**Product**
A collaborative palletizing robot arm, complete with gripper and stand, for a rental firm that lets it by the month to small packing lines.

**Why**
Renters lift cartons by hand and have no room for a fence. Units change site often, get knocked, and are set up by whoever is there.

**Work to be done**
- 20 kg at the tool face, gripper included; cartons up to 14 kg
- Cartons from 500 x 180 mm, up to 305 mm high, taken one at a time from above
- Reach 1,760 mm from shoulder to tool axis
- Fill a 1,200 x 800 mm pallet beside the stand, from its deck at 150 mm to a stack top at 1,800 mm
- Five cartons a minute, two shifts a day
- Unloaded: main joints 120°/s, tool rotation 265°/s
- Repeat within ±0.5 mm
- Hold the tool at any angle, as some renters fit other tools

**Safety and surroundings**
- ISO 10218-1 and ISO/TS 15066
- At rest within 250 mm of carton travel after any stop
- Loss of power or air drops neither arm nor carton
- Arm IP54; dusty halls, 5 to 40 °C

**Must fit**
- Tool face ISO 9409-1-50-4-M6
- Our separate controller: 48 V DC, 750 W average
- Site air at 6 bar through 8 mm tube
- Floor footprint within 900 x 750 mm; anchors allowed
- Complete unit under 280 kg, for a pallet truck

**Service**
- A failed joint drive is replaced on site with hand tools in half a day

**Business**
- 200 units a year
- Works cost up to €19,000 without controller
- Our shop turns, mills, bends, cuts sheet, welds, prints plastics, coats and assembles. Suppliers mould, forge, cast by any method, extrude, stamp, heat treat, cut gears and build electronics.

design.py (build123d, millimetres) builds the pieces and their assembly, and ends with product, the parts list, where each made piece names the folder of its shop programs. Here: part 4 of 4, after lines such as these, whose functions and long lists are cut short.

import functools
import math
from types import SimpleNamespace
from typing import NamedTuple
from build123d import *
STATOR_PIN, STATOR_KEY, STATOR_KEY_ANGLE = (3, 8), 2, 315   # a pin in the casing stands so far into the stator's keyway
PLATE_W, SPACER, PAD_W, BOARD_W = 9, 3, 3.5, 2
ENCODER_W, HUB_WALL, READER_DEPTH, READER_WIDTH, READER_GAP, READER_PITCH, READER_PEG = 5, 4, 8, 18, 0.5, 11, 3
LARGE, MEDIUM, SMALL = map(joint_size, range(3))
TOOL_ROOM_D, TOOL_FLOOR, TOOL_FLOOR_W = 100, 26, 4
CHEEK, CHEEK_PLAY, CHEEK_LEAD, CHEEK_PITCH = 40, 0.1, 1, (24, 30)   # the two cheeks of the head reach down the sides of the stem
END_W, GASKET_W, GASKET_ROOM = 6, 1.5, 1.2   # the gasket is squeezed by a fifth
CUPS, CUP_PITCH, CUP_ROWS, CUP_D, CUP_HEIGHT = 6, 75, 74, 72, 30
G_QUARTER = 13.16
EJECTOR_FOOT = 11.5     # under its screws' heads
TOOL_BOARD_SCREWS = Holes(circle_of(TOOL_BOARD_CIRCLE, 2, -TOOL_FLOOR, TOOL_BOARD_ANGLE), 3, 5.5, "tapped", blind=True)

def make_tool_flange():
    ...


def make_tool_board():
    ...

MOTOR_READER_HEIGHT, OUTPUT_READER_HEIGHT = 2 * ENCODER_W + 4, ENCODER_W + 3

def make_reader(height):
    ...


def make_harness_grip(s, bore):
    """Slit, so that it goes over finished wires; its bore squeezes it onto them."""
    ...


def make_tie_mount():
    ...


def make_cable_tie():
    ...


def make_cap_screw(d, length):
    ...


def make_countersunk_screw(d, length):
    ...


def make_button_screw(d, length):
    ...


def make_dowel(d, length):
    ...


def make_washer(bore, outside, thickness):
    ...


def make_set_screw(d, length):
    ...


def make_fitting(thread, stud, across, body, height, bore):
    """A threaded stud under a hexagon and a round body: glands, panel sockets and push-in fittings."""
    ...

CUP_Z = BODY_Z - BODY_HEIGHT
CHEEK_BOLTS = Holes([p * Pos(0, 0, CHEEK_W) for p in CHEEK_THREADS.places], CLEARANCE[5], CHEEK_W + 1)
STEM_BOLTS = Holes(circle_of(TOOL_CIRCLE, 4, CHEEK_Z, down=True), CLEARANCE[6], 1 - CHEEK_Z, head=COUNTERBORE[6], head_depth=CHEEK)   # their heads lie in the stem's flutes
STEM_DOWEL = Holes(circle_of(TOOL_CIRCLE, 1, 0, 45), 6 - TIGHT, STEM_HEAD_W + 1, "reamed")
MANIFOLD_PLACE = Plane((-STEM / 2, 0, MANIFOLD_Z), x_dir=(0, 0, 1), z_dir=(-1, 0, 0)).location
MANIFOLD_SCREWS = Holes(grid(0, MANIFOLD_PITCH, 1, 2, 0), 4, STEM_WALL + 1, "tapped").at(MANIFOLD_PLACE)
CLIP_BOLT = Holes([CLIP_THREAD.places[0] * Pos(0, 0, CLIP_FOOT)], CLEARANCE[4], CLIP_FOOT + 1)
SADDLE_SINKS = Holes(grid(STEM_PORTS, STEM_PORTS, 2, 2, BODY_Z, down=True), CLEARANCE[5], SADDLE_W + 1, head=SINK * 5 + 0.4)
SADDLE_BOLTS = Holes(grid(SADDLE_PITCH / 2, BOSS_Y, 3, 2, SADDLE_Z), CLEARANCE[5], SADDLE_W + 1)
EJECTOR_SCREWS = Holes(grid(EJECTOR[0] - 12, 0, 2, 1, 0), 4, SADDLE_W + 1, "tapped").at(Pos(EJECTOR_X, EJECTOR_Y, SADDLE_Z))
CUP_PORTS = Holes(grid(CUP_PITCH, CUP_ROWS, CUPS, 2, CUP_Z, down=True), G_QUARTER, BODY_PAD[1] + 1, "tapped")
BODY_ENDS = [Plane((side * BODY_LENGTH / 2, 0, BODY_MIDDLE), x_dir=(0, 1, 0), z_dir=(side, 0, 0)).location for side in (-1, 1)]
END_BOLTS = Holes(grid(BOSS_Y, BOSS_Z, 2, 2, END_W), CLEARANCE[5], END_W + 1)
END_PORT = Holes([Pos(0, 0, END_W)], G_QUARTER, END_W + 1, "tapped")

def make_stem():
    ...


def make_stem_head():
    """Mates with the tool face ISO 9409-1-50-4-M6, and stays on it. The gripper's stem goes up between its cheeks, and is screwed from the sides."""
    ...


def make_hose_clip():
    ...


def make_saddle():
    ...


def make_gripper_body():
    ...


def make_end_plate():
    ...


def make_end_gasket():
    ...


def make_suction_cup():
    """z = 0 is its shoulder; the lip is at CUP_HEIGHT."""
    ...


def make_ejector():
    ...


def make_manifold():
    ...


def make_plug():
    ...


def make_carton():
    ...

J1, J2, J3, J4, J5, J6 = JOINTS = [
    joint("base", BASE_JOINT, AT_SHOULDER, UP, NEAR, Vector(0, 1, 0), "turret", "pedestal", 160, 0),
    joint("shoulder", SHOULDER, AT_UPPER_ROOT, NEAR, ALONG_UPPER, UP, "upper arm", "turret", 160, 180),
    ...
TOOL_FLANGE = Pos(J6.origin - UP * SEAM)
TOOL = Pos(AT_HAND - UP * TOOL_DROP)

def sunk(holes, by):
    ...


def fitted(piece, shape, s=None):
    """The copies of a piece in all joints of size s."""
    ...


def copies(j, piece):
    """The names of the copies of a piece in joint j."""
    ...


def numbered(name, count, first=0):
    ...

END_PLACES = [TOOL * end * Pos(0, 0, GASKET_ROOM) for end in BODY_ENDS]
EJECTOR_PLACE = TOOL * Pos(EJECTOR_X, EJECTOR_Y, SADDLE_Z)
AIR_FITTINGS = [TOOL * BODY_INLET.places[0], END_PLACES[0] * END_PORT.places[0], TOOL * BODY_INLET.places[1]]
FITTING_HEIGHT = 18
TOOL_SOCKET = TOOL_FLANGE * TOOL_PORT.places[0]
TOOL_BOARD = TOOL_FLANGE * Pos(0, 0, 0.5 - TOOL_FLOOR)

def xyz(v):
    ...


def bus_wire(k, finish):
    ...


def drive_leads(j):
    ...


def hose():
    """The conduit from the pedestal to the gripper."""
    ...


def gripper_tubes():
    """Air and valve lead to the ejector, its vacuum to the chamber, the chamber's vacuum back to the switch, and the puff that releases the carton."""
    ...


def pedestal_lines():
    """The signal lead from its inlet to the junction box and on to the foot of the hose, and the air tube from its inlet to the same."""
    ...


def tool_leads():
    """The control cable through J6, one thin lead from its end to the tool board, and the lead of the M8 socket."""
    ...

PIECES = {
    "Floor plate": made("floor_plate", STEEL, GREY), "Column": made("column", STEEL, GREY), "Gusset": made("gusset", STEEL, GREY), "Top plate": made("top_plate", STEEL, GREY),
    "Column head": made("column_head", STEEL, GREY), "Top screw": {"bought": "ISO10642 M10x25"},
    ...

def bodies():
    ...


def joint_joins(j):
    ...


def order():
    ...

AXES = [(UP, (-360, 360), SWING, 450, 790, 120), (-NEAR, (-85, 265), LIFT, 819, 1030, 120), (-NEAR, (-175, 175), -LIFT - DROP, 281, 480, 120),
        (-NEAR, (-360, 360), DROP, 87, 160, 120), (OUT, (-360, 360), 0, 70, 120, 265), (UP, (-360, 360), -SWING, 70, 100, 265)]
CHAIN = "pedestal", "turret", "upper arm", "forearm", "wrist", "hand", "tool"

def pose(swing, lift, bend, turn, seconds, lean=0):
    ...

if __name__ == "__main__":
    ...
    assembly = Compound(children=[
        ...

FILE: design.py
        *fitted("Stator pin", make_dowel(*STATOR_PIN)),  # Stator pin
        *fitted("Shaft grip", make_harness_grip(LARGE, LARGE.sleeve_bore)),  # Shaft grip
        *fitted("Tie mount", make_tie_mount()),  # Tie mount
        *fitted("Tie screw", make_button_screw(3, 8)),  # Tie screw
        *fitted("Cable tie", make_cable_tie()),  # Cable tie
        *fitted("Motor encoder head", make_reader(MOTOR_READER_HEIGHT)),  # Motor encoder head
        *fitted("Output encoder head", make_reader(OUTPUT_READER_HEIGHT)),  # Output encoder head
        *fitted("Encoder screw", make_cap_screw(3, 10)),  # Encoder screw
        *fitted("Hub screw", make_set_screw(3, HUB_WALL)),  # Hub screw
        *fitted("Board spacer", make_washer(3.2, 6, SPACER)),  # Board spacer
        *fitted("Board screw", make_cap_screw(3, 12)),  # Board screw
        *fitted("Cap screw", make_cap_screw(3, 8)),  # Cap screw
        TOOL_FLANGE * make_tool_flange(),  # Tool flange-1
        TOOL_BOARD * make_tool_board(),  # Tool board-1
        *[TOOL_FLANGE * place * make_washer(3.2, 7, 0.5) for place in TOOL_BOARD_SCREWS.places],  # Tool board washer
        *[TOOL_FLANGE * place * make_button_screw(3, 6) for place in sunk(TOOL_BOARD_SCREWS, -0.5 - BOARD_W)],  # Tool board screw
        TOOL_SOCKET * make_fitting(8, TOOL_FLOOR_W, 10, 9, 11, 5),  # Tool socket-1
        TOOL * make_stem(),  # Stem-1
        TOOL * make_stem_head(),  # Stem head-1
        *[TOOL * place * make_button_screw(5, 16) for place in CHEEK_BOLTS.places],  # Stem head screw
        TOOL * sunk(STEM_DOWEL, 6)[0] * make_dowel(6, 12),  # Stem dowel-1
        *[TOOL * place * make_cap_screw(6, 16) for place in sunk(STEM_BOLTS, CHEEK)],  # Stem screw
        TOOL * MANIFOLD_PLACE * make_manifold(),  # Air manifold-1
        *[TOOL * place * make_cap_screw(4, 16) for place in sunk(MANIFOLD_SCREWS, -8)],  # Manifold screw
        TOOL * make_hose_clip(),  # Hose clip-1
        TOOL * CLIP_BOLT.places[0] * make_button_screw(4, 10),  # Clip screw-1
        TOOL * make_saddle(),  # Saddle-1
        *[TOOL * place * make_countersunk_screw(5, 20) for place in sunk(SADDLE_SINKS, 0.2)],  # Saddle screw
        EJECTOR_PLACE * make_ejector(),  # Ejector-1
        *[TOOL * place * make_cap_screw(4, 16) for place in sunk(EJECTOR_SCREWS, -EJECTOR_FOOT)],  # Ejector screw
        TOOL * make_gripper_body(),  # Gripper body-1
        *[TOOL * place * make_button_screw(5, 10) for place in SADDLE_BOLTS.places],  # Body screw
        *[TOOL * end * Pos(0, 0, (GASKET_ROOM - GASKET_W) / 2) * make_end_gasket() for end in BODY_ENDS],  # End gasket
        *[end * make_end_plate() for end in END_PLACES],  # End plate
        *[end * place * make_button_screw(5, 16) for end in END_PLACES for place in END_BOLTS.places],  # End screw
        *[place * make_fitting(G_QUARTER, 6, 17, 14, FITTING_HEIGHT, 8.2) for place in AIR_FITTINGS],  # Air fitting
        END_PLACES[1] * END_PORT.places[0] * make_plug(),  # End plug-1
        *[TOOL * place * make_suction_cup() for place in CUP_PORTS.places],  # Suction cup
        TOOL * Pos(0, 0, CUP_Z - CUP_HEIGHT) * make_carton(),  # Carton-1
    ])

    product = {
        "name": "Collaborative palletizing robot arm",
        "yearly": 200,
        "pieces": PIECES,
        "bodies": bodies(),
        "joins": [*[["Column-1", other, "weld"] for other in ("Floor plate-1", "Column head-1", *numbered("Gusset", 4))],   # MIG; the head's seam is dressed flush
                  *[["Floor plate-1", other, "weld"] for other in ("Cabinet-1", *numbered("Gusset", 4))],
                  ["Cabinet lid-1", "Cabinet-1", "weld"], ["Box bracket-1", "Cabinet lid-1", "weld"],   # stitched
                  *[[dowel, "Top plate-1", "press"] for dowel in numbered("Base dowel", 2)], ["Stem dowel-1", "Stem head-1", "press"],
                  *[[guide, f"{link} tube-1", "press"] for link in ("Upper arm", "Forearm") for guide in numbered(f"{link} harness guide", 2)],
                  ["Upper arm tube-1", "Shoulder housing-1", "glue"], ["Upper arm tube-1", "Elbow housing-1", "glue"],   # epoxy
                  ["Forearm tube-1", "Forearm end-1", "glue"], ["Forearm tube-1", "First wrist housing-1", "glue"],
                  *[[nut, "Cabinet-1", "press"] for nut in numbered("Clinch nut", 6) + numbered("Clinch nut", 2, 8)], *[[nut, "Box bracket-1", "press"] for nut in numbered("Clinch nut", 2, 6)],
                  *[join for j in JOINTS for join in joint_joins(j)]],
        "joints": [*[{"name": j.name, "type": "hinge", "on": a, "moves": b, "at": xyz(j.origin), "axis": xyz(axis), "range": [low - now, high - now]}
                     for j, a, b, (axis, (low, high), now, *_) in zip(JOINTS, CHAIN, CHAIN[1:], AXES)],
                   *[{"name": j.bodies["rotor"], "type": "hinge", "on": j.bodies["fixed"], "moves": j.bodies["rotor"], "at": xyz(j.origin + j.z * j.s.stack_z), "axis": xyz(axis)}
                     for j, (axis, *_) in zip(JOINTS, AXES)]],
        # the flexspline stands and the rigid ring turns, which adds one to the gear's nominal ratio
        "couples": [{"follows": j.bodies["rotor"], "drive": j.name, "ratio": (j.ratio + 1) * (1 if j.bodies["fixed"] == before else -1),
                     "between": copies(j, "Wave generator") + copies(j, "Flexspline" if j.bodies["output"] == before else "Rigid ring"), "unit": True} for j, before in zip(JOINTS, CHAIN)],
        # With 20 kg, gripper included, shoulder and elbow hold 587 and 191 N m in the picking pose, and 769 and 309 stretched out level. The elbow's motor holds that
        # for good (350), but its gear only as a passing load: the controller keeps a cycle's cubic mean under the rated torques, which leaves 16 kg for lasting work with
        # the forearm within 25 degrees of level. The brakes hold 1,290 and 805 N m.
        # Stretched out, the shoulder stops 127 kg m2 of links and 111 of motor. The ramp of 1.25 rad/s2 asks 928 N m of its gear and 5.5 of its motor, ends after 0.14 m,
        # and with the swing tilts the base gear's bearing by under 1,000 of the 1,127 N m that it may run under. If the mains fail the brakes alone stop the arm in 0.2 m;
        # their 1,290 N m of tilt, for 0.2 s, are an eighth of the bearing's static rating.
        "drives": [{"joint": j.name, "by": copies(j, "Stator") + copies(j, "Rotor"), "rated": rated, "peak": peak, "speed": speed, "brake": True}
                   for j, (*_, rated, peak, speed) in zip(JOINTS, AXES)],
        "tools": [{"on": "Tool flange-1", "at": xyz(TOOL.position), "payload_kg": 20}],
        "cables": [*[cable for k, finish in enumerate(("red plastic", "black plastic", "grey plastic")) for cable in bus_wire(k, finish)],
                   *[lead for j in JOINTS for lead in drive_leads(j)], *tool_leads(), hose(), *gripper_tubes(), *pedestal_lines()],
        # Every screw of arm and gripper goes in with medium thread locker, and the air fittings with thread sealant. The harness is drawn in and plugged
        # as each joint is added
        "order": order(),
        "show": [pose(0, 14, 6, 0, 0.9), pose(105, 22, -8, 180, 1.9), pose(105, 8, -14, 180, 0.7), pose(105, 24, -6, 180, 0.8), pose(20, 20, 4, -180, 2.2, lean=12), pose(0, 0, 0, 0, 1.2)],
        "mounted": ["Floor plate-1"],
        "stands": False,
        "carries": [{"on": ["Gripper body-1"], "newtons": 160}],
        "spec": {"grams": 234000, "volts": 48, "watts": 750, "ip": 54, "mates": [["Tool flange-1", "PCD 50"]],
                 "flows": [{"of": "air", "bar": 0.6, "in": xyz((TOOL * CUP_PORTS.places[0]).position), "out": xyz(AIR_FITTINGS[0].position), "bore": 5}]},   # the 0.6 bar are a vacuum
    }
